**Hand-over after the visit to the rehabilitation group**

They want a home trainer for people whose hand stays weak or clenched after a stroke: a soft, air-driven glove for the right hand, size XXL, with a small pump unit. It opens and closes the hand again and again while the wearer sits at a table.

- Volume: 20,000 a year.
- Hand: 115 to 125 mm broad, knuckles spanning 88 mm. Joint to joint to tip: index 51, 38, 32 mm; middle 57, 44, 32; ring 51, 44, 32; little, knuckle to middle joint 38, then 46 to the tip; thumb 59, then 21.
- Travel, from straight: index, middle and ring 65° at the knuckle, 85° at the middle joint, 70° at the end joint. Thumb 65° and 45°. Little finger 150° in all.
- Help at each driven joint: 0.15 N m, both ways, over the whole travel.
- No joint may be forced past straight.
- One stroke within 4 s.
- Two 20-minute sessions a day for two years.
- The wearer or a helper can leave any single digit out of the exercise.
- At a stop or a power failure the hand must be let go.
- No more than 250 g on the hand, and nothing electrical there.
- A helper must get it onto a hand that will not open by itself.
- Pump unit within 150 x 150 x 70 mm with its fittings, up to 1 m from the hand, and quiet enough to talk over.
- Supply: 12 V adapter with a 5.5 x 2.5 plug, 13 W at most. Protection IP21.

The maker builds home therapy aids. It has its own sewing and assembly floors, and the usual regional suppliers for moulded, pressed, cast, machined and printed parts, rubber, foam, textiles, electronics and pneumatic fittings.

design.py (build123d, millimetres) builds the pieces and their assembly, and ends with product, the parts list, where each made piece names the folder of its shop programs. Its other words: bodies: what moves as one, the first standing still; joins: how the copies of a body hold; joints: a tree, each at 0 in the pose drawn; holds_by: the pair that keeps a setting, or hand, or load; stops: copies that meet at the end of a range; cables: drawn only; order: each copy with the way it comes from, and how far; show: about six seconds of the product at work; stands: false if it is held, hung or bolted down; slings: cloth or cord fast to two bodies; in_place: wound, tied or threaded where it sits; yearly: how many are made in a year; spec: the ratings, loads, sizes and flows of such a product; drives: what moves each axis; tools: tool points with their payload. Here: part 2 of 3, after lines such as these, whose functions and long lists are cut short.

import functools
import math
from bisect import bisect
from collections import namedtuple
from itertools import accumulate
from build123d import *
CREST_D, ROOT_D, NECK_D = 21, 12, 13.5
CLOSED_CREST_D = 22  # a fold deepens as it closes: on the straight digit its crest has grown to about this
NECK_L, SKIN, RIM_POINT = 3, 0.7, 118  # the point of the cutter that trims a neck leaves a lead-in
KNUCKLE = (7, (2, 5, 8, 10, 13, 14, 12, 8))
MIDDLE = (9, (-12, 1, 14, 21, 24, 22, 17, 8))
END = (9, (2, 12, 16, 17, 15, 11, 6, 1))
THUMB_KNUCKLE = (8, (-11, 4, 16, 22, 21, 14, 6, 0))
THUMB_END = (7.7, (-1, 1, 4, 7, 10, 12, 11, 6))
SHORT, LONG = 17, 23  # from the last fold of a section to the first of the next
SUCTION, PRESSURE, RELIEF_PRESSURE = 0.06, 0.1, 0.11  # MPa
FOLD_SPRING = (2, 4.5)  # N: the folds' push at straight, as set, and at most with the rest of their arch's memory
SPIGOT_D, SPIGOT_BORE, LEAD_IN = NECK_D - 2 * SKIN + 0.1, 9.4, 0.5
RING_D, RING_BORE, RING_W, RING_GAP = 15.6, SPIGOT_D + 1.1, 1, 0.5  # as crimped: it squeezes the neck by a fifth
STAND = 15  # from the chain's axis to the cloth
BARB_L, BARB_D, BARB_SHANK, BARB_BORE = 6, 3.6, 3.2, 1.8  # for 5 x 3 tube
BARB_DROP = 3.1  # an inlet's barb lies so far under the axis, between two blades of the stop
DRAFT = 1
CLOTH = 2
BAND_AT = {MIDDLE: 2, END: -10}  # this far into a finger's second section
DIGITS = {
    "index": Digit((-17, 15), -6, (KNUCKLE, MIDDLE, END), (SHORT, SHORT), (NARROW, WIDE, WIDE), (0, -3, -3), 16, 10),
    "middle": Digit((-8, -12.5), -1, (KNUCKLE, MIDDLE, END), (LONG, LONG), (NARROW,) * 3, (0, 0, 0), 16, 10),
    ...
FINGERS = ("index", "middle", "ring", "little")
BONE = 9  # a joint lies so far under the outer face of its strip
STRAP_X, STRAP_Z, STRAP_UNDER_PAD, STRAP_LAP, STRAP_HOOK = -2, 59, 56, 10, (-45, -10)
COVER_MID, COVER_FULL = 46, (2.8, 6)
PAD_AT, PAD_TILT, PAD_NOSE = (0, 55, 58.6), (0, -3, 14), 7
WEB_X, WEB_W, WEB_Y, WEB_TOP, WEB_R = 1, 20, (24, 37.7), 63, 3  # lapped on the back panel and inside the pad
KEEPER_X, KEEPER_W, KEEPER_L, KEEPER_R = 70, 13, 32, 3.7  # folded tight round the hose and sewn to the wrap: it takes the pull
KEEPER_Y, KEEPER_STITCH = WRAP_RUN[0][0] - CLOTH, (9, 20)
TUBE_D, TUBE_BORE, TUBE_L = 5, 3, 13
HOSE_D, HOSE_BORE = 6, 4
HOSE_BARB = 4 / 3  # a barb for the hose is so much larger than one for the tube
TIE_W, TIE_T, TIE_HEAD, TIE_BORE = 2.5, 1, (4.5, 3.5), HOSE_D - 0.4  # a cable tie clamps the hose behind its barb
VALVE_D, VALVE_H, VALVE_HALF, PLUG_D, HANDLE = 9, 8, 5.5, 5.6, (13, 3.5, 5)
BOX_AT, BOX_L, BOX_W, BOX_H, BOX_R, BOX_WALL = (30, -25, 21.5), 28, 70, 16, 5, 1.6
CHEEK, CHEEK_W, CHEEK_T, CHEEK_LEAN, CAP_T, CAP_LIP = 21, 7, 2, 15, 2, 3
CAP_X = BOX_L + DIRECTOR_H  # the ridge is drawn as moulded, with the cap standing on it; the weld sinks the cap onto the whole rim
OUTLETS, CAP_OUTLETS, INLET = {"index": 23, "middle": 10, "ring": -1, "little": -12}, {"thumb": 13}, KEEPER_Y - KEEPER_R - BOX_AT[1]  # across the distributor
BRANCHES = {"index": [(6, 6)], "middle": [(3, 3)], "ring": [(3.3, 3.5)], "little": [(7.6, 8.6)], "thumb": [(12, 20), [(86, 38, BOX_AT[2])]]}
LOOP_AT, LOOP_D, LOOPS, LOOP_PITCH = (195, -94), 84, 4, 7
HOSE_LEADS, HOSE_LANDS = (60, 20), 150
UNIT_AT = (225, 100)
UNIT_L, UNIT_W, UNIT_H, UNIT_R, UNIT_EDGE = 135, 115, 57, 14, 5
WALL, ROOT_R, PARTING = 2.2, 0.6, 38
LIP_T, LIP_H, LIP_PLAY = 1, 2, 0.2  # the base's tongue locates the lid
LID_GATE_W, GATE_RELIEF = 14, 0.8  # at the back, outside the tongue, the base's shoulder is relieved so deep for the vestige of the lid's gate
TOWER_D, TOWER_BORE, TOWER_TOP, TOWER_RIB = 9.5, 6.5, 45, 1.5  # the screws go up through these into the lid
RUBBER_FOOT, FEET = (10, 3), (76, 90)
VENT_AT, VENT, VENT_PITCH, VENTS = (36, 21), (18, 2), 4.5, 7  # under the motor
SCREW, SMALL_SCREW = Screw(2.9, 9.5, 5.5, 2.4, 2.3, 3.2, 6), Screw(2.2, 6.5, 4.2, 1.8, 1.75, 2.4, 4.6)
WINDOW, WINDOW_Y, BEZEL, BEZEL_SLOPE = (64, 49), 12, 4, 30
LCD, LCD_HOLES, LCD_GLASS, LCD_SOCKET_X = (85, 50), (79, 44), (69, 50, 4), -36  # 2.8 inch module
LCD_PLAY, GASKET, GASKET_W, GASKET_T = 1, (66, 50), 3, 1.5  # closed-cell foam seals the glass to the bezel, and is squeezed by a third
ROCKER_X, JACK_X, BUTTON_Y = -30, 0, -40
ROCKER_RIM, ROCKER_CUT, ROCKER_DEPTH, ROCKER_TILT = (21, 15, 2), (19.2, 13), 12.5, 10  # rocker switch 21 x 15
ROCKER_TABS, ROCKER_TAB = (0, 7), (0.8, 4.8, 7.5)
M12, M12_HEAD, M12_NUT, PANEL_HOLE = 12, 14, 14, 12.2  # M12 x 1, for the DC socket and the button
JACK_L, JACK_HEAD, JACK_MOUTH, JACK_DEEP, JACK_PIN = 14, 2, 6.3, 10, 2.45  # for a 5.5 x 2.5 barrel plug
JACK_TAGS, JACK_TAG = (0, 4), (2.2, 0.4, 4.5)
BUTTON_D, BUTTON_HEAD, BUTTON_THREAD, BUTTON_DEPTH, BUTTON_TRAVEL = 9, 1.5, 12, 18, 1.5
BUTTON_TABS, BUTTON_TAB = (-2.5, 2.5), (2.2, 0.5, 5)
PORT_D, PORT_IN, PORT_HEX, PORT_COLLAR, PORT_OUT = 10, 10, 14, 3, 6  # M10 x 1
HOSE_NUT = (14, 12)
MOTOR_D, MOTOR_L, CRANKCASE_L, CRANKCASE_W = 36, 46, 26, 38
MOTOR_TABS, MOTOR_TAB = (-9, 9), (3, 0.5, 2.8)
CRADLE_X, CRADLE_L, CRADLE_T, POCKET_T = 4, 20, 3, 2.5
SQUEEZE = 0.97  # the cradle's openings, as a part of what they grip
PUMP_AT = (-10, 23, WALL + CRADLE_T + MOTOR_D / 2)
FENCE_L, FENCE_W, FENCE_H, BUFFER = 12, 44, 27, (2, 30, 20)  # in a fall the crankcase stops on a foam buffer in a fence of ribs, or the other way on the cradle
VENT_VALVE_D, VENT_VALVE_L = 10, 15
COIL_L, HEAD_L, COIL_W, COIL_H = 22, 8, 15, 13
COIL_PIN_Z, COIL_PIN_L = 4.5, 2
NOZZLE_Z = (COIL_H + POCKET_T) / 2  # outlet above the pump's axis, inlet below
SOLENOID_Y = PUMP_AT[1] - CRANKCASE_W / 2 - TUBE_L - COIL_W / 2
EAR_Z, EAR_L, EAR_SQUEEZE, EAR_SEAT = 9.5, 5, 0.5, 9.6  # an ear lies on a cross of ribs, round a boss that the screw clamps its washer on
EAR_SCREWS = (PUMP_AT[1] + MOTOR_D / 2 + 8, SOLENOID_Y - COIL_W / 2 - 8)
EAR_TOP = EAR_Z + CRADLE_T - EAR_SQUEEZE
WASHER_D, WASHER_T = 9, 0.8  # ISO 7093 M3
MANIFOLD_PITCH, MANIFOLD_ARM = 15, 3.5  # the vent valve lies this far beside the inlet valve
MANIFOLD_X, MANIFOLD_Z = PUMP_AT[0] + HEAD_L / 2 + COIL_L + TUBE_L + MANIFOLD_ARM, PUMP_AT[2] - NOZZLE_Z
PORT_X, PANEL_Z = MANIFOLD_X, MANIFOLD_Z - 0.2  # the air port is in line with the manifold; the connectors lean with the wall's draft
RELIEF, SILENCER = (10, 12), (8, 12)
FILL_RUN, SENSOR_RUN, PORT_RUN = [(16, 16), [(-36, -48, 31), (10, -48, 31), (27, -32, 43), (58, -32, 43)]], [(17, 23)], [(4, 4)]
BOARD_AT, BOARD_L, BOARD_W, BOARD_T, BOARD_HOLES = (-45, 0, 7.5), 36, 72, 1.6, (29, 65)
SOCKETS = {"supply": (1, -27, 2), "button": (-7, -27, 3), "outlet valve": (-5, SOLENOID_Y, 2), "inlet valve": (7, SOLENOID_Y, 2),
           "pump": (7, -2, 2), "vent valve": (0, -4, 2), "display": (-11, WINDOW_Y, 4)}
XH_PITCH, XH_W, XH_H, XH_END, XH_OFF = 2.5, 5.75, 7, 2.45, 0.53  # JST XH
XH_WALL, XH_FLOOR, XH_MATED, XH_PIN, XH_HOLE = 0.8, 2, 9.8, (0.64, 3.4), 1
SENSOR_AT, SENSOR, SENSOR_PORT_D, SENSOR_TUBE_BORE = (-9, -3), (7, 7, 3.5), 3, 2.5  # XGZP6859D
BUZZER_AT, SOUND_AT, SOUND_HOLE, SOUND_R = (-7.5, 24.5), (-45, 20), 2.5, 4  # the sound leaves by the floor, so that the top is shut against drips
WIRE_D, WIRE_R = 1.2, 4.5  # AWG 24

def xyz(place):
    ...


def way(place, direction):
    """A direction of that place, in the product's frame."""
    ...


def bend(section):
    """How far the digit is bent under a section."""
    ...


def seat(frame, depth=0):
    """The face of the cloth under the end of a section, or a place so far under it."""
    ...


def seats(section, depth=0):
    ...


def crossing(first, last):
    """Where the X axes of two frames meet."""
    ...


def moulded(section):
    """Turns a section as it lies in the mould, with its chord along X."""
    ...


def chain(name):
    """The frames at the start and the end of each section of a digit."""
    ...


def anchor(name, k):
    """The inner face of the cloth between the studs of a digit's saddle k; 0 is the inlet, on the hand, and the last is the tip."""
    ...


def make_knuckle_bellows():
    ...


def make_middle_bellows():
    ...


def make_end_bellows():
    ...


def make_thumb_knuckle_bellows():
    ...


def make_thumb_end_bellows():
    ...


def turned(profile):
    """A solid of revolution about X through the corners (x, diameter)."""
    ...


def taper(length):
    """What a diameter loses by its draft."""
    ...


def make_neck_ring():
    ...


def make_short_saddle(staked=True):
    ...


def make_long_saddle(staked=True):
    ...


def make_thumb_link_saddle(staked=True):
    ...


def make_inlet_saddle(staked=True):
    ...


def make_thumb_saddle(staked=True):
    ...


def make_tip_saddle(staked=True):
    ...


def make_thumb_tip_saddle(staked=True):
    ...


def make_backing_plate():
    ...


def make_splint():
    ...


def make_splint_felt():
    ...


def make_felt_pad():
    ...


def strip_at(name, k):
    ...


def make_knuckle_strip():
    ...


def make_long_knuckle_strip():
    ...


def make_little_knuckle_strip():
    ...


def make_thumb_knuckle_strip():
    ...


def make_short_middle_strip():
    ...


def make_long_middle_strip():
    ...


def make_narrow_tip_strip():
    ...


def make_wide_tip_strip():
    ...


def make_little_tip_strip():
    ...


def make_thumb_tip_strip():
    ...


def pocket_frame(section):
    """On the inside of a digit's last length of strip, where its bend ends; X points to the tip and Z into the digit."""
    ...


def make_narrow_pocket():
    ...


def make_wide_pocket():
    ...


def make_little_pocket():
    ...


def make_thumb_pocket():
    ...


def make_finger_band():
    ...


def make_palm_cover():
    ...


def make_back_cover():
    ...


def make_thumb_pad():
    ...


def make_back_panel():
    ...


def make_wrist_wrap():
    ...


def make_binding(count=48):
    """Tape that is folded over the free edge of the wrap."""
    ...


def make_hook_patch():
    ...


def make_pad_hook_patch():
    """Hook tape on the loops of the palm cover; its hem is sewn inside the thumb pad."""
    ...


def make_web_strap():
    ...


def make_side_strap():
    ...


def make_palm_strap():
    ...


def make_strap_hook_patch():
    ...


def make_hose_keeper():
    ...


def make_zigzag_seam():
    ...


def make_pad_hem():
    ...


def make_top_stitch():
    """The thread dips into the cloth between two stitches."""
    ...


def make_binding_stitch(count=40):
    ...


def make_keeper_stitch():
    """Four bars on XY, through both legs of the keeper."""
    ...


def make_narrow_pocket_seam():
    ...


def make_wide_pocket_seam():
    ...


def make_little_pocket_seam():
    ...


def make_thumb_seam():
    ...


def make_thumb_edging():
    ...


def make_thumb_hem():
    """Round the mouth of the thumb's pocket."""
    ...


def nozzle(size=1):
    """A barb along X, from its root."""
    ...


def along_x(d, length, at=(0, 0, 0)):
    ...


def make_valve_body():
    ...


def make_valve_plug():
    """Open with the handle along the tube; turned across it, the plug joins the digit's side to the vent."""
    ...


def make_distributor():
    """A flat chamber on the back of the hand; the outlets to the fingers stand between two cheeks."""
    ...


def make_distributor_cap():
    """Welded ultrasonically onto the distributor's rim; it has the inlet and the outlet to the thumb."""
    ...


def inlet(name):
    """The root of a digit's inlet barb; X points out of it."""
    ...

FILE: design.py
def course(a, b, leads, via=()):
    """The corners of a tube's run from the barb a to the barb b; the first and the last lie so far past their tips."""
    first, last = [(end * Pos(BARB_L + lead, 0, 0)).position for end, lead in zip((a, b), leads)]
    return [first, *map(Vector, via), last]


def valve(name):
    if name == "thumb":
        return inlet(name) * Pos(TUBE_L + VALVE_HALF, 0, 0) * Rot(-90, 0, 0)
    leads = BRANCHES[name][0]
    first, last = course(inlet(name), outlet(name), leads)
    along = (last - first).normalized()
    return Plane(first, along, along.cross(Vector(0, 0, -1)).cross(along)).location * Pos(leads[0] + BARB_L + VALVE_HALF, 0, 0)


def outlet(name):
    if name in CAP_OUTLETS:
        return Pos(BOX_AT) * Pos(CAP_X + CAP_T, CAP_OUTLETS[name], 0)
    return Pos(BOX_AT) * Pos(CHEEK, OUTLETS[name], 0) * Rot(0, 0, 180)


def runs(points, lead=0, radius=math.inf):
    """The straight runs (start, end, direction) that arcs leave of a line through the points; each arc is as large as it has room for."""
    ways = [(b - a).normalized() for a, b in zip(points, points[1:])]
    room = [(b - a).length - lead if k in (0, len(ways) - 1) else (b - a).length / 2 for k, (a, b) in enumerate(zip(points, points[1:]))]
    back = [0, *(min(*room[k:k + 2], radius * math.tan(math.radians(a.get_angle(b) / 2))) for k, (a, b) in enumerate(zip(ways, ways[1:]))), 0]
    return [(points[k] + along * back[k], points[k + 1] - along * back[k + 1], along) for k, along in enumerate(ways)]


def hose(a, b, via, d=TUBE_D, bore=TUBE_BORE):
    """A tube from the root of the barb a to that of b, round those corners."""
    lines = runs([a.position, *via, b.position], BARB_L)
    with BuildPart() as part:
        with BuildLine() as line:
            for (_, end, along), (start, _, _) in zip(lines, lines[1:]):
                TangentArc(end, start, tangent=along)
            for start, end, _ in lines:
                if (end - start).length > 0.001:
                    Line(start, end)
        with BuildSketch(Plane(a.position, z_dir=lines[0][2])):
            Circle(d / 2)
            Circle(bore / 2, mode=Mode.SUBTRACT)
        sweep(path=line.wire())
    return part.part


def make_short_tube():
    with BuildPart() as part:
        add(along_x(TUBE_D, TUBE_L))
        add(along_x(TUBE_BORE, TUBE_L), mode=Mode.SUBTRACT)
    return part.part


def routed(a, b, leads, via=(), **sizes):
    return hose(a, b, course(a, b, leads, via), **sizes)


def make_inlet_tube(name="index"):
    return hose(inlet(name), valve(name) * Pos(-VALVE_HALF, 0, 0), course(inlet(name), outlet(name), *BRANCHES[name])[:1])


def make_branch_tube(name="index"):
    start = valve(name) * Pos(VALVE_HALF, 0, 0)
    via = course(start, outlet(name), *BRANCHES[name])
    return hose(start, outlet(name), via[1:] if name in FINGERS else via)


def make_hose_tie():
    with BuildPart() as part:
        with BuildSketch(Plane.YZ):
            Circle(TIE_BORE / 2 + TIE_T)
            with Locations((TIE_BORE / 2 + TIE_T / 2, 0)):
                Rectangle(*TIE_HEAD[::-1], align=(Align.MIN, Align.CENTER))
            Circle(TIE_BORE / 2, mode=Mode.SUBTRACT)
        extrude(amount=TIE_W)
    return part.part


# ---------------------------------------------------------------- the pump unit

UP, DOWN = (Align.CENTER, Align.CENTER, Align.MIN), (Align.CENTER, Align.CENTER, Align.MAX)
BACKWARD, OVER, UPRIGHT = Rot(0, 0, 180), Rot(180, 0, 0), Rot(0, -90, 0)
LID_H = UNIT_H - PARTING
LCD_Z = UNIT_H - BEZEL - LCD_PLAY - LCD_GLASS[2]


def corners(length, width, at=(0, 0)):
    return [(at[0] + sx * length / 2, at[1] + sy * width / 2) for sx in (-1, 1) for sy in (-1, 1)]


TOWERS = corners(UNIT_L - 2 * UNIT_R, UNIT_W - 2 * UNIT_R)
BOARD_SCREWS, LCD_SCREWS = corners(*BOARD_HOLES, BOARD_AT), corners(*LCD_HOLES, (0, WINDOW_Y))
CRADLE_SCREWS = [(CRADLE_X + CRADLE_L / 2, y) for y in EAR_SCREWS]
BASE_BOSSES, BOSS_FLOOR = ((CRADLE_SCREWS, SCREW, EAR_TOP), (BOARD_SCREWS, SMALL_SCREW, BOARD_AT[2])), 0.7 * WALL
FENCE_AT = (PUMP_AT[0] - CRANKCASE_L / 2 - BUFFER[0] - TOWER_RIB, PUMP_AT[1])


def rim(inset=0):
    with BuildSketch() as plan:
        RectangleRounded(UNIT_L - 2 * inset, UNIT_W - 2 * inset, UNIT_R - inset)
    return plan.sketch


def dome(height, inset=0):
    """Half the housing, from the parting up: its outside, or with inset its inside."""
    with BuildPart() as part:
        extrude(rim(inset), amount=height - inset, taper=DRAFT)
        fillet(part.faces().sort_by(Axis.Z)[-1].edges(), UNIT_EDGE - inset)
    return part.part


def tub(inset=0):
    return Pos(0, 0, PARTING) * OVER * dome(PARTING, inset)


def peg(d, root, tip):
    """A boss or core pin along Z, d across at its tip, with half a degree of draft."""
    plane = Plane((0, 0, root), z_dir=(0, 0, tip - root))
    return Solid.make_cone((d + taper(abs(tip - root)) / 2) / 2, d / 2, abs(tip - root), plane)


def boss(d, root, tip):
    """A peg that stands on a wall, with a round at its root."""
    with BuildPart() as part:
        add([peg(d, root, tip), peg(d + 2 * WALL, root, root - math.copysign(ROOT_R, tip - root))])
        fillet(part.edges().filter_by_position(Axis.Z, root - 0.01, root + 0.01).sort_by(SortBy.LENGTH)[0], ROOT_R)
        split(bisect_by=Plane((0, 0, root), z_dir=(0, 0, tip - root)))
    return part.part


def pilot(screw, mouth, floor):
    """The hole that a screw forms its thread in, with a lead-in."""
    plane = Plane((0, 0, mouth), z_dir=(0, 0, floor - mouth))
    return peg(screw.pilot - 0.1, mouth, floor) + Solid.make_cone(screw.d / 2 + 0.1, screw.d / 2 - 0.9, 1, plane)


def tower_bore():
    return peg(TOWER_BORE, 0, TOWER_TOP - WALL)


def gate_relief():
    with BuildPart() as part:
        with BuildSketch(Plane((0, UNIT_W / 2 - WALL + LIP_T, PARTING), x_dir=(1, 0, 0), z_dir=(0, 1, 0))):
            Trapezoid(LID_GATE_W + 4 * GATE_RELIEF, GATE_RELIEF, 45, align=(Align.CENTER, Align.MIN))
        extrude(amount=WALL - LIP_T)
    return part.part


def make_base():
    with BuildPart() as part:
        add(tub())
        add(tub(WALL), mode=Mode.SUBTRACT)
        with BuildSketch(Plane.XY.offset(WALL)):
            with Locations(*[Pos(x, y) * Rot(0, 0, turn) for x, y in TOWERS for turn in (180 * (x < 0), math.copysign(90, y))]):
                Rectangle(UNIT_R, TOWER_RIB, align=(Align.MIN, Align.CENTER))
        extrude(amount=PARTING - 4 * WALL, taper=DRAFT / 2)
        add(tub(), mode=Mode.INTERSECT)
        with BuildSketch(Plane.XY.offset(PARTING)):
            add(rim(WALL - LIP_T))
            add(rim(WALL), mode=Mode.SUBTRACT)
        extrude(amount=LIP_H)
        add(gate_relief(), mode=Mode.SUBTRACT)
        with Locations(*TOWERS):
            add(boss(TOWER_D, WALL, TOWER_TOP))
            add(tower_bore(), mode=Mode.SUBTRACT)
            Cylinder(SCREW.clear / 2, TOWER_TOP, align=UP, mode=Mode.SUBTRACT)
        with BuildSketch(Plane.XY.offset(WALL)):
            with Locations(*CRADLE_SCREWS), PolarLocations(0, 2, angular_range=180):
                Rectangle(EAR_SEAT, TOWER_RIB)
        extrude(amount=EAR_Z - WALL, taper=DRAFT / 2)
        with BuildSketch(Plane.XY.offset(WALL)):
            with Locations(FENCE_AT):
                Rectangle(FENCE_L, FENCE_W, align=(Align.MIN, Align.CENTER))
                with Locations((TOWER_RIB, 0)):
                    Rectangle(FENCE_L, FENCE_W - 2 * TOWER_RIB, align=(Align.MIN, Align.CENTER), mode=Mode.SUBTRACT)
        extrude(amount=FENCE_H - WALL, taper=DRAFT / 2)
        for spots, screw, top in BASE_BOSSES:
            with Locations(*spots):
                add(boss(screw.boss, WALL, top))
                add(pilot(screw, top, BOSS_FLOOR), mode=Mode.SUBTRACT)
        with BuildSketch(Plane.XY.shift_origin(VENT_AT)):
            with GridLocations(0, VENT_PITCH, 1, VENTS):
                SlotOverall(*VENT)
        with BuildSketch(Plane.XY.shift_origin(SOUND_AT)):
            Circle(SOUND_HOLE / 2)
            for ring in (1, 2):
                with PolarLocations(ring * SOUND_R, 6 * ring):
                    Circle(SOUND_HOLE / 2)
        extrude(amount=WALL, mode=Mode.SUBTRACT)
        with BuildSketch(Plane.XZ.offset(UNIT_W / 2)):
            with Locations((ROCKER_X, PANEL_Z)):
                Rectangle(ROCKER_CUT[0] + 0.2, ROCKER_CUT[1])
            with Locations((JACK_X, PANEL_Z)):
                Circle(PANEL_HOLE / 2)
            with Locations((PORT_X, PANEL_Z)):
                Circle(PORT_D / 2 + 0.1)
        extrude(amount=-2 * WALL, mode=Mode.SUBTRACT)
    return part.part


def funnel(wall=0):
    """The bezel that slopes from the lid's top down to the glass."""
    with BuildPart() as part:
        with BuildSketch(Plane((0, WINDOW_Y, LID_H), x_dir=(1, 0, 0), z_dir=(0, 0, -1))):
            RectangleRounded(WINDOW[0] + 2 * wall, WINDOW[1] + 2 * wall, BEZEL + wall)
        extrude(amount=BEZEL, taper=BEZEL_SLOPE)
    return part.part


def make_lid():
    with BuildPart() as part:
        add(dome(LID_H))
        add(dome(LID_H, WALL), mode=Mode.SUBTRACT)
        extrude(rim(WALL - LIP_T - LIP_PLAY), amount=LIP_H + LIP_PLAY, mode=Mode.SUBTRACT)
        add(funnel(WALL))
        add(funnel(), mode=Mode.SUBTRACT)
        for spots, screw, end in ((TOWERS, SCREW, TOWER_TOP - PARTING), (LCD_SCREWS, SMALL_SCREW, LCD_Z - PARTING)):
            with Locations(*spots):
                add(boss(screw.boss, LID_H - WALL, end))
                add(pilot(screw, end, LID_H - 0.7 * WALL), mode=Mode.SUBTRACT)
        with Locations((0, BUTTON_Y, LID_H)):
            Hole(PANEL_HOLE / 2, WALL)
    return part.part


def make_display_gasket():
    with BuildPart() as part:
        with BuildSketch():
            RectangleRounded(*GASKET, BEZEL + 1)
            offset(amount=-GASKET_W, mode=Mode.SUBTRACT)
        extrude(amount=GASKET_T)
    return part.part


def make_cradle():
    """Grips the motor and the three solenoid valves, and keeps their noise from the housing."""
    pump, valves, vent = PUMP_AT[1:], (SOLENOID_Y, PUMP_AT[2]), (SOLENOID_Y + MANIFOLD_PITCH, MANIFOLD_Z)
    with BuildPart() as part:
        with BuildSketch(Plane.YZ):
            with Locations(pump):
                Circle(MOTOR_D / 2 + CRADLE_T)
                Rectangle(pump[0] - SOLENOID_Y, 2 * POCKET_T, align=(Align.MAX, Align.CENTER))
            with Locations(valves):
                RectangleRounded(COIL_W + 2 * POCKET_T, 2 * COIL_H + 3 * POCKET_T, POCKET_T)
            with Locations(vent):
                Rectangle(VENT_VALVE_D + 2 * POCKET_T, VENT_VALVE_D + 2 * POCKET_T)
                Circle(SQUEEZE * VENT_VALVE_D / 2, mode=Mode.SUBTRACT)
            for root, screw in zip((pump[0], SOLENOID_Y), EAR_SCREWS):
                with Locations((root, EAR_Z)):
                    Rectangle(abs(screw - root) + EAR_L, CRADLE_T, align=(Align.MIN if screw > root else Align.MAX, Align.MIN))
            with Locations(pump):
                Circle(round(SQUEEZE * MOTOR_D) / 2, mode=Mode.SUBTRACT)
            with Locations(valves), GridLocations(0, 2 * NOZZLE_Z, 1, 2):
                RectangleRounded(SQUEEZE * COIL_W, SQUEEZE * COIL_H, 1, mode=Mode.SUBTRACT)
        extrude(amount=CRADLE_L)
        chamfer(part.faces().sort_by(Axis.X)[0].inner_wires().edges(), LEAD_IN)
        with BuildSketch(Plane.XY.offset(EAR_Z)):
            with Locations(*[(CRADLE_L / 2, y) for y in EAR_SCREWS]):
                Circle(SCREW.boss / 2 + 0.1)
        extrude(amount=CRADLE_T, mode=Mode.SUBTRACT)
    return part.part


def poles(count):
    return [(k - (count - 1) / 2) * XH_PITCH for k in range(count)]


def make_board():
    with BuildPart() as part:
        with BuildSketch():
            RectangleRounded(BOARD_L, BOARD_W, 2)
            with GridLocations(*BOARD_HOLES, 2, 2):
                Circle(SMALL_SCREW.clear / 2, mode=Mode.SUBTRACT)
            with Locations(*[(x, y + pole) for x, y, count in SOCKETS.values() for pole in poles(count)]):
                Circle(XH_HOLE / 2, mode=Mode.SUBTRACT)
        extrude(amount=BOARD_T)
    return part.part


# ---------------------------------------------------------------- bought parts of the pump unit; their insides are left out

def with_barbs(body, places, depth=0):
    """The body with a barb at each place; the passages go depth into it."""
    with BuildPart() as part:
        add(body)
        add([at * nozzle() for at in places])
        add([at * along_x(BARB_BORE, BARB_L + depth, (-depth, 0, 0)) for at in places], mode=Mode.SUBTRACT)
    return part.part


PUMP_PORTS = {name: Pos(0, -CRANKCASE_W / 2, side * NOZZLE_Z) * Rot(0, 0, -90) for name, side in (("outlet", 1), ("inlet", -1))}
SOLENOID_PORTS = {"common": Pos(0, COIL_W / 2, 0) * Rot(0, 0, 90), "shut": Pos(-HEAD_L / 2, 0, 0) * BACKWARD, "open": Pos(HEAD_L / 2 + COIL_L, 0, 0)}
MANIFOLD_PORTS = {"empty": BACKWARD, "fill": Pos(), "port": Rot(0, 0, -90)} | {name: Pos(0, MANIFOLD_PITCH, 0) * at for name, at in (("vent", BACKWARD), ("relief", Pos()), ("sensor", UPRIGHT))}
MANIFOLD_PORTS = {name: at * Pos(MANIFOLD_ARM, 0, 0) for name, at in MANIFOLD_PORTS.items()}


def make_pump():
    end = CRANKCASE_L / 2 + MOTOR_L
    with BuildPart() as body:
        Box(CRANKCASE_L, CRANKCASE_W, CRANKCASE_W)
        fillet(body.edges().filter_by(Axis.X), 5)
        add(along_x(MOTOR_D, end))
        fillet(body.faces().sort_by(Axis.X)[-1].edges(), 1.5)
        add(along_x(MOTOR_D / 3, end + 2))
        with Locations(*[(end + MOTOR_TAB[0] / 2, y, 0) for y in MOTOR_TABS]):
            Box(*MOTOR_TAB)
    return with_barbs(body.part, PUMP_PORTS.values(), 3)


def make_solenoid_valve():
    """At rest: the common port is open to the one on the coil's end."""
    with BuildPart() as body:
        with BuildSketch(Plane.YZ.offset(-HEAD_L / 2)):
            RectangleRounded(COIL_W, COIL_H, 1)
        extrude(amount=HEAD_L + COIL_L)
        add([along_x(0.8, COIL_PIN_L, (-HEAD_L / 2 - COIL_PIN_L, y, COIL_PIN_Z)) for y in poles(2)])
        add([along_x(BARB_BORE, HEAD_L / 2 + COIL_L + 1, (-1, 0, 0)), Rot(0, 0, 90) * along_x(BARB_BORE, COIL_W / 2)], mode=Mode.SUBTRACT)
    return with_barbs(body.part, SOLENOID_PORTS.values(), 1)


def make_vent_valve():
    """At rest: its barb is open to the room, through the coil."""
    with BuildPart() as body:
        add(along_x(VENT_VALVE_D, VENT_VALVE_L))
        chamfer(body.edges().filter_by(GeomType.CIRCLE), LEAD_IN)
        add([along_x(0.8, COIL_PIN_L, (VENT_VALVE_L, y, VENT_VALVE_D / 4)) for y in poles(2)])
    return with_barbs(body.part, [BACKWARD], VENT_VALVE_L)


def make_buffer():
    with BuildPart() as part:
        Box(*BUFFER, align=(Align.MIN, Align.CENTER, Align.MAX))
    return part.part


def make_manifold():
    with BuildPart() as body:
        with Locations((0, MANIFOLD_PITCH / 2, 0)):
            Box(2 * MANIFOLD_ARM, MANIFOLD_PITCH + 2 * MANIFOLD_ARM, 2 * MANIFOLD_ARM)
            fillet(body.edges(), 1)
            Cylinder(HOSE_BORE / 2, MANIFOLD_PITCH + HOSE_BORE, rotation=(90, 0, 0), mode=Mode.SUBTRACT)
    return with_barbs(body.part, MANIFOLD_PORTS.values(), MANIFOLD_ARM)


def capsule(d, length):
    with BuildPart() as body:
        add(along_x(d, length))
        chamfer(body.edges().filter_by(GeomType.CIRCLE), 1)
    return with_barbs(body.part, [BACKWARD], length / 2)


def make_relief_valve():
    return capsule(*RELIEF)


def make_silencer():
    return capsule(*SILENCER)


def make_pressure_sensor():
    with BuildPart() as part:
        Box(*SENSOR, align=UP)
        with Locations((0, 0, SENSOR[2])):
            Cylinder(SENSOR_PORT_D / 2, BARB_L, align=UP)
            Cylinder(SENSOR_PORT_D / 6, BARB_L, align=UP, mode=Mode.SUBTRACT)
    return part.part


def make_air_port():
    """Bulkhead fitting: the cap nut draws the hose onto its outer barb."""
    out = PORT_COLLAR + PORT_OUT
    with BuildPart() as part:
        with BuildSketch():
            RegularPolygon(PORT_HEX / 2, 6, major_radius=False)
        extrude(amount=PORT_COLLAR)
        add([UPRIGHT * along_x(PORT_D, PORT_IN + out, (-PORT_IN, 0, 0)), Pos(0, 0, out) * UPRIGHT * nozzle(HOSE_BARB), OVER * Pos(0, 0, PORT_IN) * UPRIGHT * nozzle()])
        Cylinder(BARB_BORE / 2, 4 * (out + BARB_L), mode=Mode.SUBTRACT)
    return part.part


def make_hose_nut():
    d, length = HOSE_NUT
    with BuildPart() as part:
        Cylinder(d / 2, length, align=UP)
        chamfer(part.edges().sort_by(Axis.Z)[-1], 1)
        with PolarLocations(d / 2 + 0.6, 12):
            Cylinder(1.3, length, align=UP, mode=Mode.SUBTRACT)
        Cylinder(PORT_D / 2, PORT_OUT + 1, align=UP, mode=Mode.SUBTRACT)
        Cylinder(HOSE_D / 2, length, align=UP, mode=Mode.SUBTRACT)
    return part.part


def nut(flats, thread, height):
    with BuildPart() as part:
        with BuildSketch():
            RegularPolygon(flats / 2, 6, major_radius=False)
            Circle(thread / 2, mode=Mode.SUBTRACT)
        extrude(amount=height)
    return part.part

def make_port_nut():
    return nut(16, PORT_D, 5)


def make_panel_nut():
    return nut(M12_NUT, M12, 3)


def make_dc_socket():
    with BuildPart() as part:
        Cylinder(M12 / 2, JACK_L, align=DOWN)
        Cylinder(M12_HEAD / 2, JACK_HEAD, align=UP)
        chamfer(part.edges().sort_by(Axis.Z)[-1], 0.5)
        with Locations((0, 0, JACK_HEAD - JACK_DEEP)):
            Cylinder(JACK_MOUTH / 2, JACK_DEEP, align=UP, mode=Mode.SUBTRACT)
            Cylinder(JACK_PIN / 2, JACK_DEEP - 1, align=UP)
        with Locations(*[(0, y, -JACK_L) for y in JACK_TAGS]):
            Box(*JACK_TAG, align=DOWN)
    return part.part


def make_switch_housing():
    length, width = ROCKER_CUT
    with BuildPart() as part:
        Box(*ROCKER_RIM, align=UP)
        fillet(part.edges().filter_by(Axis.Z), 1)
        chamfer(part.faces().sort_by(Axis.Z)[-1].edges(), 0.5)
        Box(length - 0.3, width - 0.3, ROCKER_DEPTH, align=DOWN)
        with BuildSketch(Plane.XZ):  # snap wedges
            Polygon((length / 2 - 0.2, -WALL + 0.2), (length / 2 + 0.55, -WALL - 0.4), (length / 2 - 0.2, -8), align=None)
            mirror(about=Plane.YZ)
        extrude(amount=3, both=True)
        with Locations((0, 0, -4.5)):
            Box(length - 2.3, width - 1.7, ROCKER_DEPTH, align=UP, mode=Mode.SUBTRACT)
        with Locations((0, 0, ROCKER_RIM[2] / 2)):
            Cylinder(0.65, width - 0.8, rotation=(90, 0, 0), mode=Mode.SUBTRACT)
        with Locations(*[(x, 0, -ROCKER_DEPTH) for x in ROCKER_TABS]):
            Box(*ROCKER_TAB, align=DOWN)
    return part.part


def make_switch_rocker():
    r, dip = ROCKER_CUT[0] / 2 - 1.3, 1.3
    end = dip + r * math.tan(math.radians(ROCKER_TILT))
    with BuildPart() as part:
        with BuildSketch(Plane.XZ):
            Circle(r)
            Polygon((0, dip), (-r, end), (-r, -2), (r, -2), (r, end), align=None, mode=Mode.INTERSECT)
        extrude(amount=ROCKER_CUT[1] / 2 - 1, both=True)
        Cylinder(0.6, ROCKER_CUT[1] - 0.9, rotation=(90, 0, 0))
    return part.part


def make_button_body():
    with BuildPart() as part:
        Cylinder(M12_HEAD / 2, BUTTON_HEAD, align=UP)
        chamfer(part.edges().sort_by(Axis.Z)[-1], 0.8)
        Cylinder(M12 / 2, BUTTON_THREAD, align=DOWN)
        Cylinder(M12 / 2 - 1, BUTTON_DEPTH, align=DOWN)
        with Locations(*[(0, y, -BUTTON_DEPTH) for y in BUTTON_TABS]):
            Box(*BUTTON_TAB, align=DOWN)
        with Locations((0, 0, -1 - BUTTON_TRAVEL)):
            Cylinder(BUTTON_D / 2 + 0.1, BUTTON_THREAD, align=UP, mode=Mode.SUBTRACT)
    return part.part


def make_button():
    with BuildPart() as part:
        with Locations((0, 0, -1)):
            Cylinder(BUTTON_D / 2, BUTTON_HEAD + 1.3, align=UP)
        fillet(part.edges().sort_by(Axis.Z)[-1], 0.25)
    return part.part


def socket_body(count):
    with BuildPart() as part:
        with Locations((XH_OFF, 0, 0)):
            Box(XH_W, 2 * (poles(count)[-1] + XH_END), XH_H, align=UP)
        add(plug_body(count, 0), mode=Mode.SUBTRACT)
    return part.part


def plug_body(count, tight=0.02):
    """Its two ribs let it in one way only."""
    with BuildPart() as part:
        with BuildSketch(Plane.XY.offset(XH_FLOOR)):
            with Locations((XH_OFF, 0)):
                Rectangle(XH_W - 2 * XH_WALL + tight, 2 * (poles(count)[-1] + XH_END - XH_WALL) + tight)
                with Locations(*[(-XH_W / 2, y) for y in (poles(count)[0], poles(count)[-1])]):
                    Rectangle(XH_W / 2, 1, align=(Align.MIN, Align.CENTER))
        extrude(amount=XH_MATED - XH_FLOOR)
    return part.part


def socket(count):
    with BuildPart() as part:
        add(socket_body(count))
        with Locations(*[(0, y, 0) for y in poles(count)]):
            Box(XH_PIN[0], *XH_PIN, align=DOWN)
    return part.part


def make_two_pole_socket():
    return socket(2)


def make_three_pole_socket():
    return socket(3)


def make_four_pole_socket():
    return socket(4)


def make_two_pole_plug():
    return plug_body(2)


def make_three_pole_plug():
    return plug_body(3)


def make_four_pole_plug():
    return plug_body(4)


LCD_SOCKET = Pos(LCD_SOCKET_X, 0, -BOARD_T) * OVER


def make_display():
    with BuildPart() as part:
        with BuildSketch():
            RectangleRounded(*LCD, 2)
            with GridLocations(*LCD_HOLES, 2, 2):
                Circle(SMALL_SCREW.clear / 2, mode=Mode.SUBTRACT)
        extrude(amount=-BOARD_T)
        Box(*LCD_GLASS, align=UP)
        add(LCD_SOCKET * socket_body(4))
    return part.part


def tapping_screw(screw):
    with BuildPart() as part:
        Cylinder(screw.head_d / 2, screw.head_h, align=UP)
        fillet(part.edges().sort_by(Axis.Z)[-1], 0.4 * screw.head_h)
        add(OVER * UPRIGHT * turned([(0, 0), (0, screw.d), (screw.length - 0.8 * screw.d, screw.d), (screw.length, 0.2 * screw.d), (screw.length, 0)]))
        with Locations((0, 0, screw.head_h)), PolarLocations(0, 2, angular_range=180):
            Box(screw.d, screw.d / 4, screw.head_h / 2, align=DOWN, mode=Mode.SUBTRACT)
    return part.part


def make_screw():
    return tapping_screw(SCREW)


def make_small_screw():
    return tapping_screw(SMALL_SCREW)


def make_washer():
    with BuildPart() as part:
        Cylinder(WASHER_D / 2, WASHER_T, align=UP)
        Hole(SCREW.clear / 2)
    return part.part


def make_foot():
    d, height = RUBBER_FOOT
    with BuildPart() as part:
        Cone(d / 2 - 0.8, d / 2, height, align=DOWN)
    return part.part


# ---------------------------------------------------------------- places and tubes in the pump unit

UNIT = Pos(*UNIT_AT, RUBBER_FOOT[1])
PUMP, BOARD = Pos(PUMP_AT), Pos(BOARD_AT)
SOLENOIDS = {name: Pos(PUMP_AT[0], SOLENOID_Y, PUMP_AT[2] + at.position.Z) for name, at in PUMP_PORTS.items()}
MANIFOLD = Pos(MANIFOLD_X, SOLENOID_Y, MANIFOLD_Z)
VENT_VALVE = MANIFOLD * MANIFOLD_PORTS["vent"] * Pos(TUBE_L, 0, 0)
RELIEF_PORT, EXHAUST = MANIFOLD * MANIFOLD_PORTS["relief"], SOLENOIDS["outlet"] * SOLENOID_PORTS["open"]
SENSOR_SEAT = BOARD * Pos(*SENSOR_AT, BOARD_T)
SOCKET_SEATS = {name: BOARD * Pos(x, y, BOARD_T) for name, (x, y, _) in SOCKETS.items()}
DISPLAY, BUTTON = Pos(0, WINDOW_Y, LCD_Z), Pos(0, BUTTON_Y, UNIT_H)
ROCKER, JACK, PORT = [Pos(x, -UNIT_W / 2, PARTING) * Rot(90 + DRAFT, 0, 0) * Pos(0, PANEL_Z - PARTING, 0) for x in (ROCKER_X, JACK_X, PORT_X)]
BEHIND = Pos(0, 0, -WALL) * OVER
HOSE_START, HOSE_END = Pos(BOX_AT) * Pos(CAP_X + CAP_T, INLET, 0), UNIT * PORT * Pos(0, 0, PORT_COLLAR + PORT_OUT) * UPRIGHT
# Straight tubes: pump to each valve, inlet valve to manifold, manifold to relief valve and vent valve, outlet valve to silencer
LINK_TUBES = [*[PUMP * at for at in PUMP_PORTS.values()], MANIFOLD * MANIFOLD_PORTS["empty"], RELIEF_PORT, MANIFOLD * MANIFOLD_PORTS["vent"], EXHAUST]


def make_fill_tube():
    return routed(SOLENOIDS["outlet"] * SOLENOID_PORTS["shut"], MANIFOLD * MANIFOLD_PORTS["fill"], *FILL_RUN)


def make_sensor_tube():
    return routed(MANIFOLD * MANIFOLD_PORTS["sensor"], SENSOR_SEAT * Pos(0, 0, SENSOR[2]) * UPRIGHT, *SENSOR_RUN, bore=SENSOR_TUBE_BORE)


def make_port_tube():
    return routed(MANIFOLD * MANIFOLD_PORTS["port"], PORT * OVER * Pos(0, 0, PORT_IN) * UPRIGHT, *PORT_RUN)


def make_supply_hose():
    (x, y), r = LOOP_AT, LOOP_D / 2
    loops = [(x + sx * r, y + sy * r, (HOSE_D + k * LOOP_PITCH / 2) / 2) for k, (sx, sy) in enumerate(((1, 1), (1, -1), (-1, -1), (-1, 1)) * LOOPS)]
    return routed(HOSE_START, HOSE_END, HOSE_LEADS, [(HOSE_LANDS, y + r, HOSE_D / 2), *loops, (HOSE_END.position.X, y + r, loops[-1][2] + LOOP_PITCH / 4)], d=HOSE_D, bore=HOSE_BORE)


# ---------------------------------------------------------------- places on the glove

def sections(kind):
    return [start * moulded(kind).inverse() for name, d in DIGITS.items() for section, (start, _) in zip(d.sections, chain(name)) if section == kind]


def links(length):
    return [end for name in FINGERS for link, (_, end) in zip(DIGITS[name].links, chain(name)) if link == length]


def pocket_at(name):
    return strip_at(name, -1) * pocket_frame(DIGITS[name].sections[-1])


def band_at(name):
    return seat(strip_at(name, 1), CLOTH) * Pos(BAND_AT[DIGITS[name].sections[1]], 0, 0) * Rot(180, 0, 90)


def hinge(name, k):
    """The wearer's joint under section k of a digit."""
    return chain(name)[k][0] * crossing(*seats(DIGITS[name].sections[k], BONE))


SPLINTED = ("little", 2)  # here the splint takes the place of a backing plate
STATIONS = [(name, k) for name, d in DIGITS.items() for k in range(len(d.sections) + 1) if (name, k) != SPLINTED]
PADDED = [station for station in STATIONS if station != ("thumb", 0)]  # the cover lies under that one
STRAPS = Pos(STRAP_X, 0, 0) * Rot(0, 0, 90)
KEEPER_FACE = Pos(KEEPER_X, KEEPER_Y - 1.5 * CLOTH, BOX_AT[2] + KEEPER_L - CLOTH) * Rot(90, 0, 0)
PAD = Pos(PAD_AT) * Rot(PAD_TILT)
TWO_POLE = [name for name, (_, _, count) in SOCKETS.items() if count == 2]

if __name__ == "__main__":
    knuckle_bellows, middle_bellows, end_bellows = make_knuckle_bellows(), make_middle_bellows(), make_end_bellows()
    ring, short_saddle, long_saddle, finger_saddle, tip_saddle = make_neck_ring(), make_short_saddle(), make_long_saddle(), make_inlet_saddle(), make_tip_saddle()
    knuckle_strip, long_strip, narrow_strip = make_knuckle_strip(), make_long_middle_strip(), make_narrow_tip_strip()
    narrow_pocket, narrow_seam, band = make_narrow_pocket(), make_narrow_pocket_seam(), make_finger_band()
    plate, felt = make_backing_plate(), make_felt_pad()
    valve_body, valve_plug, short_tube = make_valve_body(), make_valve_plug(), make_short_tube()
    solenoid, screw, small_screw, washer, foot, panel_nut = make_solenoid_valve(), make_screw(), make_small_screw(), make_washer(), make_foot(), make_panel_nut()
    two_pole_socket, two_pole_plug, four_pole_plug = make_two_pole_socket(), make_two_pole_plug(), make_four_pole_plug()
    assembly = Compound(children=[
        make_back_panel(),  # Back panel-1
        Pos(0, 0, COVER_MID) * make_back_cover(),  # Back cover-1
        Pos(0, 0, COVER_MID) * make_palm_cover(),  # Palm cover-1
        make_wrist_wrap(),  # Wrist wrap-1
        make_binding(),  # Binding-1
        make_hook_patch(),  # Hook patch-1
        make_top_stitch(),  # Top stitch-1
        make_binding_stitch(),  # Binding stitch-1
        PAD * make_thumb_pad(),  # Thumb pad-1
        PAD * make_zigzag_seam(),  # Zigzag seam-1
        PAD * make_pad_hem(),  # Pad hem-1
        Pos(0, 0, COVER_MID) * make_pad_hook_patch(),  # Pad hook patch-1
        Pos(WEB_X, 0, 0) * Rot(0, 0, 90) * make_web_strap(),  # Web strap-1
        STRAPS * make_side_strap(),  # Side strap-1
        STRAPS * make_palm_strap(),  # Palm strap-1
        STRAPS * Pos(STRAP_HOOK[0], 0, STRAP_Z + CLOTH / 2) * make_strap_hook_patch(),  # Strap hook patch-1
        Pos(KEEPER_X, 0, 0) * Rot(0, 0, 90) * make_hose_keeper(),  # Hose keeper-1
        KEEPER_FACE * make_keeper_stitch(),  # Keeper stitch-1
        *[strip_at(name, 0) * knuckle_strip for name in ("index", "ring")],  # Knuckle strip
        strip_at("middle", 0) * make_long_knuckle_strip(),  # Long knuckle strip-1
        strip_at("little", 0) * make_little_knuckle_strip(),  # Little knuckle strip-1
        strip_at("thumb", 0) * make_thumb_knuckle_strip(),  # Thumb knuckle strip-1
        strip_at("index", 1) * make_short_middle_strip(),  # Short middle strip-1
        *[strip_at(name, 1) * long_strip for name in ("middle", "ring")],  # Long middle strip
        *[strip_at(name, -1) * narrow_strip for name in ("middle", "ring")],  # Narrow tip strip
        strip_at("index", 2) * make_wide_tip_strip(),  # Wide tip strip-1
        strip_at("little", 1) * make_little_tip_strip(),  # Little tip strip-1
        strip_at("thumb", 1) * make_thumb_tip_strip(),  # Thumb tip strip-1
        *[pocket_at(name) * narrow_pocket for name in ("middle", "ring")],  # Narrow pocket
        pocket_at("index") * make_wide_pocket(),  # Wide pocket-1
        pocket_at("little") * make_little_pocket(),  # Little pocket-1
        *[strip_at(name, -1) * narrow_seam for name in ("middle", "ring")],  # Narrow pocket seam
        strip_at("index", -1) * make_wide_pocket_seam(),  # Wide pocket seam-1
        strip_at("little", -1) * make_little_pocket_seam(),  # Little pocket seam-1
        pocket_at("thumb") * make_thumb_pocket(),  # Thumb pocket-1
        strip_at("thumb", -1) * make_thumb_seam(),  # Thumb seam-1
        strip_at("thumb", 0) * make_thumb_edging(),  # Thumb edging-1
        pocket_at("thumb") * make_thumb_hem(),  # Thumb hem-1
        *[band_at(name) * band for name in FINGERS],  # Finger band
        *[at * knuckle_bellows for at in sections(KNUCKLE)],  # Knuckle bellows
        *[at * middle_bellows for at in sections(MIDDLE)],  # Middle bellows
        *[at * end_bellows for at in sections(END)],  # End bellows
        sections(THUMB_KNUCKLE)[0] * make_thumb_knuckle_bellows(),  # Thumb knuckle bellows-1
        sections(THUMB_END)[0] * make_thumb_end_bellows(),  # Thumb end bellows-1
        *[at * Pos(RING_GAP, 0, 0) * ring for name in DIGITS for start, end in chain(name) for at in (start * BACKWARD, end)],  # Neck ring
        *[at * short_saddle for at in links(SHORT)],  # Short saddle
        *[at * long_saddle for at in links(LONG)],  # Long saddle
        chain("thumb")[0][1] * make_thumb_link_saddle(),  # Thumb link saddle-1
        *[chain(name)[0][0] * BACKWARD * finger_saddle for name in FINGERS],  # Inlet saddle
        chain("thumb")[0][0] * BACKWARD * make_thumb_saddle(),  # Thumb saddle-1
        *[chain(name)[-1][1] * tip_saddle for name in FINGERS],  # Tip saddle
        chain("thumb")[-1][1] * make_thumb_tip_saddle(),  # Thumb tip saddle-1
        *[anchor(*station) * plate for station in STATIONS],  # Backing plate
        *[anchor(*station) * OVER * felt for station in PADDED],  # Felt pad
        anchor(*SPLINTED) * make_splint(),  # Splint-1
        anchor(*SPLINTED) * OVER * make_splint_felt(),  # Splint felt-1
        Pos(BOX_AT) * make_distributor(),  # Distributor-1
        Pos(BOX_AT) * Pos(CAP_X, 0, 0) * make_distributor_cap(),  # Distributor cap-1
        *[valve(name) * valve_body for name in DIGITS],  # Valve body
        *[valve(name) * valve_plug for name in DIGITS],  # Valve plug
        *[at * short_tube for at in [inlet("thumb")] + [UNIT * at for at in LINK_TUBES]],  # Short tube
        make_inlet_tube("index"),  # Index inlet tube-1
        make_inlet_tube("middle"),  # Middle inlet tube-1
        make_inlet_tube("ring"),  # Ring inlet tube-1
        make_inlet_tube("little"),  # Little inlet tube-1
        make_branch_tube("index"),  # Index branch-1
        make_branch_tube("middle"),  # Middle branch-1
        make_branch_tube("ring"),  # Ring branch-1
        make_branch_tube("little"),  # Little branch-1
        make_branch_tube("thumb"),  # Thumb branch-1
        make_supply_hose(),  # Supply hose-1
        HOSE_START * Pos(LEAD_IN / 2, 0, 0) * make_hose_tie(),  # Hose tie-1
        UNIT * make_base(),  # Base-1
        UNIT * Pos(0, 0, PARTING) * make_lid(),  # Lid-1
        *[UNIT * Pos(at) * foot for at in corners(*FEET)],  # Foot
        *[UNIT * at * screw for at in [Pos(*at, TOWER_TOP - WALL) * OVER for at in TOWERS] + [Pos(*at, EAR_TOP + WASHER_T) for at in CRADLE_SCREWS]],  # Screw
        *[UNIT * Pos(*at, EAR_TOP) * washer for at in CRADLE_SCREWS],  # Washer
        *[UNIT * at * small_screw for at in [Pos(*at, BOARD_AT[2] + BOARD_T) for at in BOARD_SCREWS] + [Pos(*at, LCD_Z - BOARD_T) * OVER for at in LCD_SCREWS]],  # Small screw
        UNIT * Pos(CRADLE_X, 0, 0) * make_cradle(),  # Cradle-1
        UNIT * PUMP * make_pump(),  # Pump-1
        UNIT * Pos(*FENCE_AT, FENCE_H) * Pos(TOWER_RIB - taper(FENCE_H) / 4, 0, 0) * make_buffer(),  # Buffer-1
        *[UNIT * at * solenoid for at in SOLENOIDS.values()],  # Solenoid valve
        UNIT * VENT_VALVE * make_vent_valve(),  # Vent valve-1
        UNIT * MANIFOLD * make_manifold(),  # Manifold-1
        UNIT * RELIEF_PORT * Pos(TUBE_L, 0, 0) * make_relief_valve(),  # Relief valve-1
        UNIT * EXHAUST * Pos(TUBE_L, 0, 0) * make_silencer(),  # Silencer-1
        UNIT * make_fill_tube(),  # Fill tube-1
        UNIT * make_sensor_tube(),  # Sensor tube-1
        UNIT * make_port_tube(),  # Port tube-1
        UNIT * PORT * make_air_port(),  # Air port-1
        UNIT * PORT * BEHIND * make_port_nut(),  # Port nut-1
        UNIT * PORT * Pos(0, 0, PORT_COLLAR) * make_hose_nut(),  # Hose nut-1
        UNIT * JACK * make_dc_socket(),  # DC socket-1
        *[UNIT * at * BEHIND * panel_nut for at in (JACK, BUTTON)],  # Panel nut
        UNIT * ROCKER * make_switch_housing(),  # Switch housing-1
        UNIT * ROCKER * Pos(0, 0, ROCKER_RIM[2] / 2) * Rot(0, ROCKER_TILT, 0) * make_switch_rocker(),  # Switch rocker-1
        UNIT * BUTTON * make_button_body(),  # Button body-1
        UNIT * BUTTON * make_button(),  # Button-1
        UNIT * DISPLAY * make_display(),  # Display-1
        UNIT * DISPLAY * Pos(0, 0, LCD_GLASS[2]) * make_display_gasket(),  # Display gasket-1
        UNIT * BOARD * make_board(),  # Board-1
        UNIT * SENSOR_SEAT * make_pressure_sensor(),  # Pressure sensor-1
        *[UNIT * SOCKET_SEATS[name] * two_pole_socket for name in TWO_POLE],  # Two pole socket
        *[UNIT * SOCKET_SEATS[name] * two_pole_plug for name in TWO_POLE],  # Two pole plug
        UNIT * SOCKET_SEATS["button"] * make_three_pole_socket(),  # Three pole socket-1
        UNIT * SOCKET_SEATS["button"] * make_three_pole_plug(),  # Three pole plug-1
        UNIT * SOCKET_SEATS["display"] * make_four_pole_socket(),  # Four pole socket-1
        *[UNIT * at * four_pole_plug for at in (SOCKET_SEATS["display"], DISPLAY * LCD_SOCKET)],  # Four pole plug
    ])


# ---------------------------------------------------------------- the product

def numbered(title, keys):
    return {key: f"{title}-{n}" for n, key in enumerate(keys, 1)}


def made(title, material, finish, **more):
    return {title: {"folder": title.lower().replace(" ", "_"), "material": material, "finish": finish, **more}}


def bought(title, name, material, finish, **more):
    return {title: {"bought": name, "material": material, "finish": finish, **more}}


def copies(title, first, last):
    return [f"{title}-{n}" for n in range(first, last + 1)]


def thread(male, d, pitch, start, end):
    return {"male": male, "d": d, "pitch": pitch, "from": [0, 0, start], "to": [0, 0, end]}


def put(copy, place=Pos(), direction=(0, 0, 1), travel=20):
    return {"put": [copy] if isinstance(copy, str) else copy, "from": way(place, direction), "travel": travel}


def sewn(seam):
    return {"put": [seam], "in_place": "threaded"}


BLUE, BLACK, GLOSS = "#1250d0 fabric", "#15161c fabric", "#0c0c10 plastic"
TUBING = dict(name="silicone tube 5 x 3", material="silicone", finish="black rubber", tube=TUBE_D)
KINDS = {"Knuckle bellows": KNUCKLE, "Middle bellows": MIDDLE, "End bellows": END, "Thumb knuckle bellows": THUMB_KNUCKLE, "Thumb end bellows": THUMB_END}
SPANS = [(name, k) for name, d in DIGITS.items() for k in range(len(d.sections))]
BELLOWS = {key: copy for title, kind in KINDS.items() for key, copy in numbered(title, [(n, k) for n, k in SPANS if DIGITS[n].sections[k] == kind]).items()}
RINGS = numbered("Neck ring", [(*span, end) for span in SPANS for end in (0, 1)])
# Stations of a digit: 0 is the inlet, on the hand; the last is the tip
SADDLES = numbered("Inlet saddle", [(n, 0) for n in FINGERS]) | numbered("Tip saddle", [(n, len(DIGITS[n].sections)) for n in FINGERS])
SADDLES |= {("thumb", k): f"{title}-1" for k, title in enumerate(("Thumb saddle", "Thumb link saddle", "Thumb tip saddle"))}
for word, length in (("Short", SHORT), ("Long", LONG)):
    SADDLES |= numbered(f"{word} saddle", [(n, k) for n in FINGERS for k, link in enumerate(DIGITS[n].links, 1) if link == length])
STRIPS = {"index": ("Knuckle strip-1", "Short middle strip-1", "Wide tip strip-1"), "middle": ("Long knuckle strip-1", "Long middle strip-1", "Narrow tip strip-1"),
          "ring": ("Knuckle strip-2", "Long middle strip-2", "Narrow tip strip-2"), "little": ("Little knuckle strip-1", "Little tip strip-1"), "thumb": ("Thumb knuckle strip-1", "Thumb tip strip-1")}
POCKETS = {"index": "Wide pocket-1", "middle": "Narrow pocket-1", "ring": "Narrow pocket-2", "little": "Little pocket-1", "thumb": "Thumb pocket-1"}
SEAMS = {"index": "Wide pocket seam-1", "middle": "Narrow pocket seam-1", "ring": "Narrow pocket seam-2", "little": "Little pocket seam-1", "thumb": "Thumb seam-1"}
BANDS, PLATES, FELTS = numbered("Finger band", FINGERS), numbered("Backing plate", STATIONS), numbered("Felt pad", PADDED)
PLATES[SPLINTED], FELTS[SPLINTED] = "Splint-1", "Splint felt-1"
VALVES, PLUGS = numbered("Valve body", DIGITS), numbered("Valve plug", DIGITS)
TUBES = numbered("Short tube", ["thumb", "outlet", "inlet", "empty", "relief", "vent", "exhaust"]) | {name: f"{name.capitalize()} inlet tube-1" for name in FINGERS} | {"port": "Port tube-1"}
SOLENOID = numbered("Solenoid valve", SOLENOIDS)
XH_SOCKETS, XH_PLUGS = [numbered(f"Two pole {word}", TWO_POLE) | {"button": f"Three pole {word}-1", "display": f"Four pole {word}-1"} for word in ("socket", "plug")]

# Axes: name and the least range of such a joint. All sections of the glove share one hose, and make their strokes in the same time
KNUCKLE_AXIS, MIDDLE_AXIS, END_AXIS = ("knuckle", 75), ("middle joint", 90), ("end joint", 55)
AXES = {name: (KNUCKLE_AXIS, MIDDLE_AXIS, END_AXIS) for name in FINGERS} | {"thumb": (KNUCKLE_AXIS, ("end joint", 65))}
STROKE_SECONDS = 2.5
# A section pulls with 12.5 N, less its folds' spring, 24 mm over the wearer's joint, which bears the pull. From straight it pushes with 23 N, 16 mm over the strip that bears the thrust.
PISTON = math.pi / 4 * ((CLOSED_CREST_D + ROOT_D) / 2 - SKIN) ** 2
OPENING = round((SUCTION * PISTON - max(FOLD_SPRING)) * (STAND + BONE) / 1000, 2)
CLOSING = round((PRESSURE * PISTON + min(FOLD_SPRING)) * (STAND + CLOTH / 2) / 1000, 2)


def joint_range(name, k):
    """The range of a joint: from the straight digit to the fist, or on to the end of that joint's range."""
    bent = bend(DIGITS[name].sections[k])
    return [-bent, max(0, AXES[name][k][1] - bent)]


# All sewing is done first, with nothing stiff on the cloth. A chain is built aside: a fork in the first root pushes each neck, with its open ring, home on its spigot, and the ring is crimped.
# After a leak test its studs go through the cloth and are staked into their plates; a pocket is turned back for that
bodies, joins, joints, stops, slings, drives, flows, sewing, plumbing, branching = {"hand": []}, [], [], [], [], [], [], [], [], []

for name, d in DIGITS.items():
    last, strips, seam = len(d.sections), STRIPS[name], SEAMS[name]
    links_of = ["hand", *[f"{name} {word}" for word in ("first", "second")[:last - 1]], f"{name} tip"]
    linking, staking = [{"put": [SADDLES[name, 0]]}], []
    for k, body in enumerate(links_of):
        bodies.setdefault(body, []).extend([SADDLES[name, k], PLATES[name, k]])
        joins.append([SADDLES[name, k], PLATES[name, k], "stake"])
        staking.append(put(PLATES[name, k], anchor(name, k), (0, 0, -1), 6))
        if (name, k) in FELTS:
            bodies[body].append(FELTS[name, k])
            joins.append([FELTS[name, k], PLATES[name, k], "glue"])
            staking.append(put(FELTS[name, k], anchor(name, k), (0, 0, -1), 6))
    for k, ((start, end), (word, _)) in enumerate(zip(chain(name), AXES[name])):
        axis, tube, cloth, rings = f"{name} {word}", BELLOWS[name, k], strips[k], [RINGS[name, k, side] for side in (0, 1)]
        bodies[links_of[k]] += [tube, cloth, rings[0]]
        bodies[links_of[k + 1]].append(rings[1])
        for side, ring in enumerate(rings):
            joins += [[tube, SADDLES[name, k + side], "press"], [ring, tube, "crimp"], [SADDLES[name, k + side], cloth, "stake"]]
        joins += [[cloth, strips[k - 1], "sew"]] if k else []
        joints.append({"name": axis, "type": "hinge", "on": links_of[k], "moves": links_of[k + 1], "range": joint_range(name, k), "flexes": tube,
                       "at": xyz(hinge(name, k)), "axis": way(start, (0, 1, 0))})
        stops.append({"joint": axis, "at": joint_range(name, k)[0], "between": [SADDLES[name, k + 1], SADDLES[name, k]]})
        slings.append([cloth, links_of[k], links_of[k + 1]])
        drives.append({"joint": axis, "by": [tube, SADDLES[name, k + 1]], "rated": OPENING, "peak": CLOSING, "speed": round(-joint_range(name, k)[0] / STROKE_SECONDS)})
        linking += [{"group": axis, "steps": [{"put": [tube]}, put(rings[0], start, (-1, 0, 0), 6), put(rings[1], end, (1, 0, 0), 6)]},
                    put(f"@{axis}", start, (1, 0, 0), 30), put(SADDLES[name, k + 1], end, (1, 0, 0), 30)]
    steps = [{"put": [strips[-1]]}, *[put(strips[k], chain(name)[k][1], travel=10) for k in range(last - 2, -1, -1)], put(POCKETS[name], pocket_at(name), travel=8)]
    bodies[links_of[-1]] += [POCKETS[name], seam]
    joins += [[POCKETS[name], strips[-1], "sew"], [seam, POCKETS[name], "sew"], [seam, strips[-1], "sew"]]
    if name == "thumb":
        bodies[links_of[-1]].append("Thumb hem-1")
        joins += [[strips[0], copy, "sew"] for copy in ("Back cover-1", "Palm cover-1", "Thumb edging-1")] + [["Thumb hem-1", POCKETS[name], "sew"]]
        steps += [sewn("Thumb edging-1"), sewn("Thumb hem-1")]
    else:
        bodies[links_of[1]].append(BANDS[name])
        joins += [[strips[0], "Back panel-1", "sew"], [BANDS[name], strips[1], "sew"]]
        steps.append(put(BANDS[name], band_at(name), travel=8))
    bodies[f"{name} valve"] = [PLUGS[name]]
    joints.append({"name": f"{name} valve", "type": "hinge", "on": "hand", "moves": f"{name} valve", "at": xyz(valve(name)), "axis": way(valve(name), (0, 0, 1)),
                   "range": [0, 90], "holds_by": [PLUGS[name], VALVES[name]]})
    branch = f"{name.capitalize()} branch-1"
    joins += [[TUBES[name], SADDLES[name, 0], "press"], [TUBES[name], VALVES[name], "press"], [branch, VALVES[name], "press"],
              [branch, "Distributor cap-1" if name in CAP_OUTLETS else "Distributor-1", "press"]]
    flows.append({"of": "air", "bar": 10 * PRESSURE, "in": xyz(HOSE_START * Pos(BARB_L - 1, 0, 0)), "out": xyz(chain(name)[-1][1] * Pos(NECK_L, 0, -BARB_DROP)),
                  "open": {f"{name} valve": 0}, "shut": {f"{name} valve": 90}, "bore": 1.5})
    sewing += [{"group": name, "steps": [*steps, sewn(seam)]}, put(f"@{name}", chain(name)[0][0], (0, 0, 1) if name == "thumb" else (1, 0, 0), 130)]
    plumbing += [{"group": f"{name} chain", "steps": linking}, put(f"@{name} chain", anchor(name, 1), travel=130), *staking,
                 put(TUBES[name], inlet(name), (1, 0, 0), 8), put([VALVES[name], PLUGS[name]], valve(name), (1, 0, 0), 7)]
    branching.append(put(branch, valve(name), (0, 0, 1), 15))


def opened(part, digits=DIGITS):
    """Those digits, opened by that part of their range."""
    return {f"{name} {AXES[name][k][0]}": round(part * joint_range(name, k)[0]) for name, k in SPANS if name in digits}


def lead_wire(colour, *places):
    """A lead in the pump unit: straight runs through the places, bent to WIRE_R at each."""
    lines = runs([(UNIT * (at if isinstance(at, Location) else Pos(at))).position for at in places], radius=WIRE_R)
    spots = dict.fromkeys((tuple(round(v, 2) for v in at), tuple(round(v, 3) for v in along)) for *ends, along in lines for at in ends)
    return {"d": WIRE_D, "finish": f"{colour} plastic", "through": [["hand", list(at), list(along)] for at, along in spots]}


def into(socket_name, pole, z):
    """The last run of a lead: from the height z down into that pole of a plug on the board."""
    end = SOCKET_SEATS[socket_name] * Pos(0, poles(SOCKETS[socket_name][2])[pole], XH_MATED)
    return (end.position.X, end.position.Y, z), end


def toward(at, **place):
    """The place beside at that has these coordinates."""
    return tuple(place.get(axis, v) for axis, v in zip("xyz", at.position))


# Supply: 12 V, 2 A adapter at the DC socket; its pin goes through the rocker switch, which is the stop, to the supply plug, and its sleeve goes there direct.
# On the board, behind a 1.5 A resettable fuse, which a diode trips if the poles are wrong: the 12 V rail (1.1 A at most), and from it 5 V (0.12 A) by a 78M05.
# Pump, 12 V 0.6 A: Q1, pump plug. Outlet and inlet valve, 12 V 0.13 A each: Q2 and Q3, their plugs. Vent valve, 12 V 0.06 A: Q4, its plug. Each has its flyback diode.
# Display with touch, 5 V 0.09 A: the controller's serial port, four leads. Start and pause button: an input, two leads in a three-pole plug. Pressure sensor: I2C, on the board.
# Outlet and inlet valve on: the pump fills the glove. Both off: it empties it. The vent valve is shut only while its coil is on:
# at a pause, at the stop or when the power fails, it lets pressure out of the glove and air into it.
JACK_PIN_TAG, JACK_SLEEVE_TAG = [JACK * Pos(0, y, -JACK_L - JACK_TAG[2]) for y in JACK_TAGS]
ROCKER_OUT, ROCKER_IN = [ROCKER * Pos(x, 0, -ROCKER_DEPTH - ROCKER_TAB[2]) for x in ROCKER_TABS]
cables = [lead_wire("red", JACK_PIN_TAG, toward(JACK_PIN_TAG, y=-31), toward(ROCKER_IN, y=-31), ROCKER_IN),
          lead_wire("red", ROCKER_OUT, toward(ROCKER_OUT, y=-31), toward(ROCKER_OUT, x=-33, y=-29, z=25), *into("supply", 0, 25)),
          lead_wire("black", JACK_SLEEVE_TAG, toward(JACK_SLEEVE_TAG, y=-28), toward(JACK_SLEEVE_TAG, x=-12, y=-27), (-24, -26, 25), *into("supply", 1, 25))]
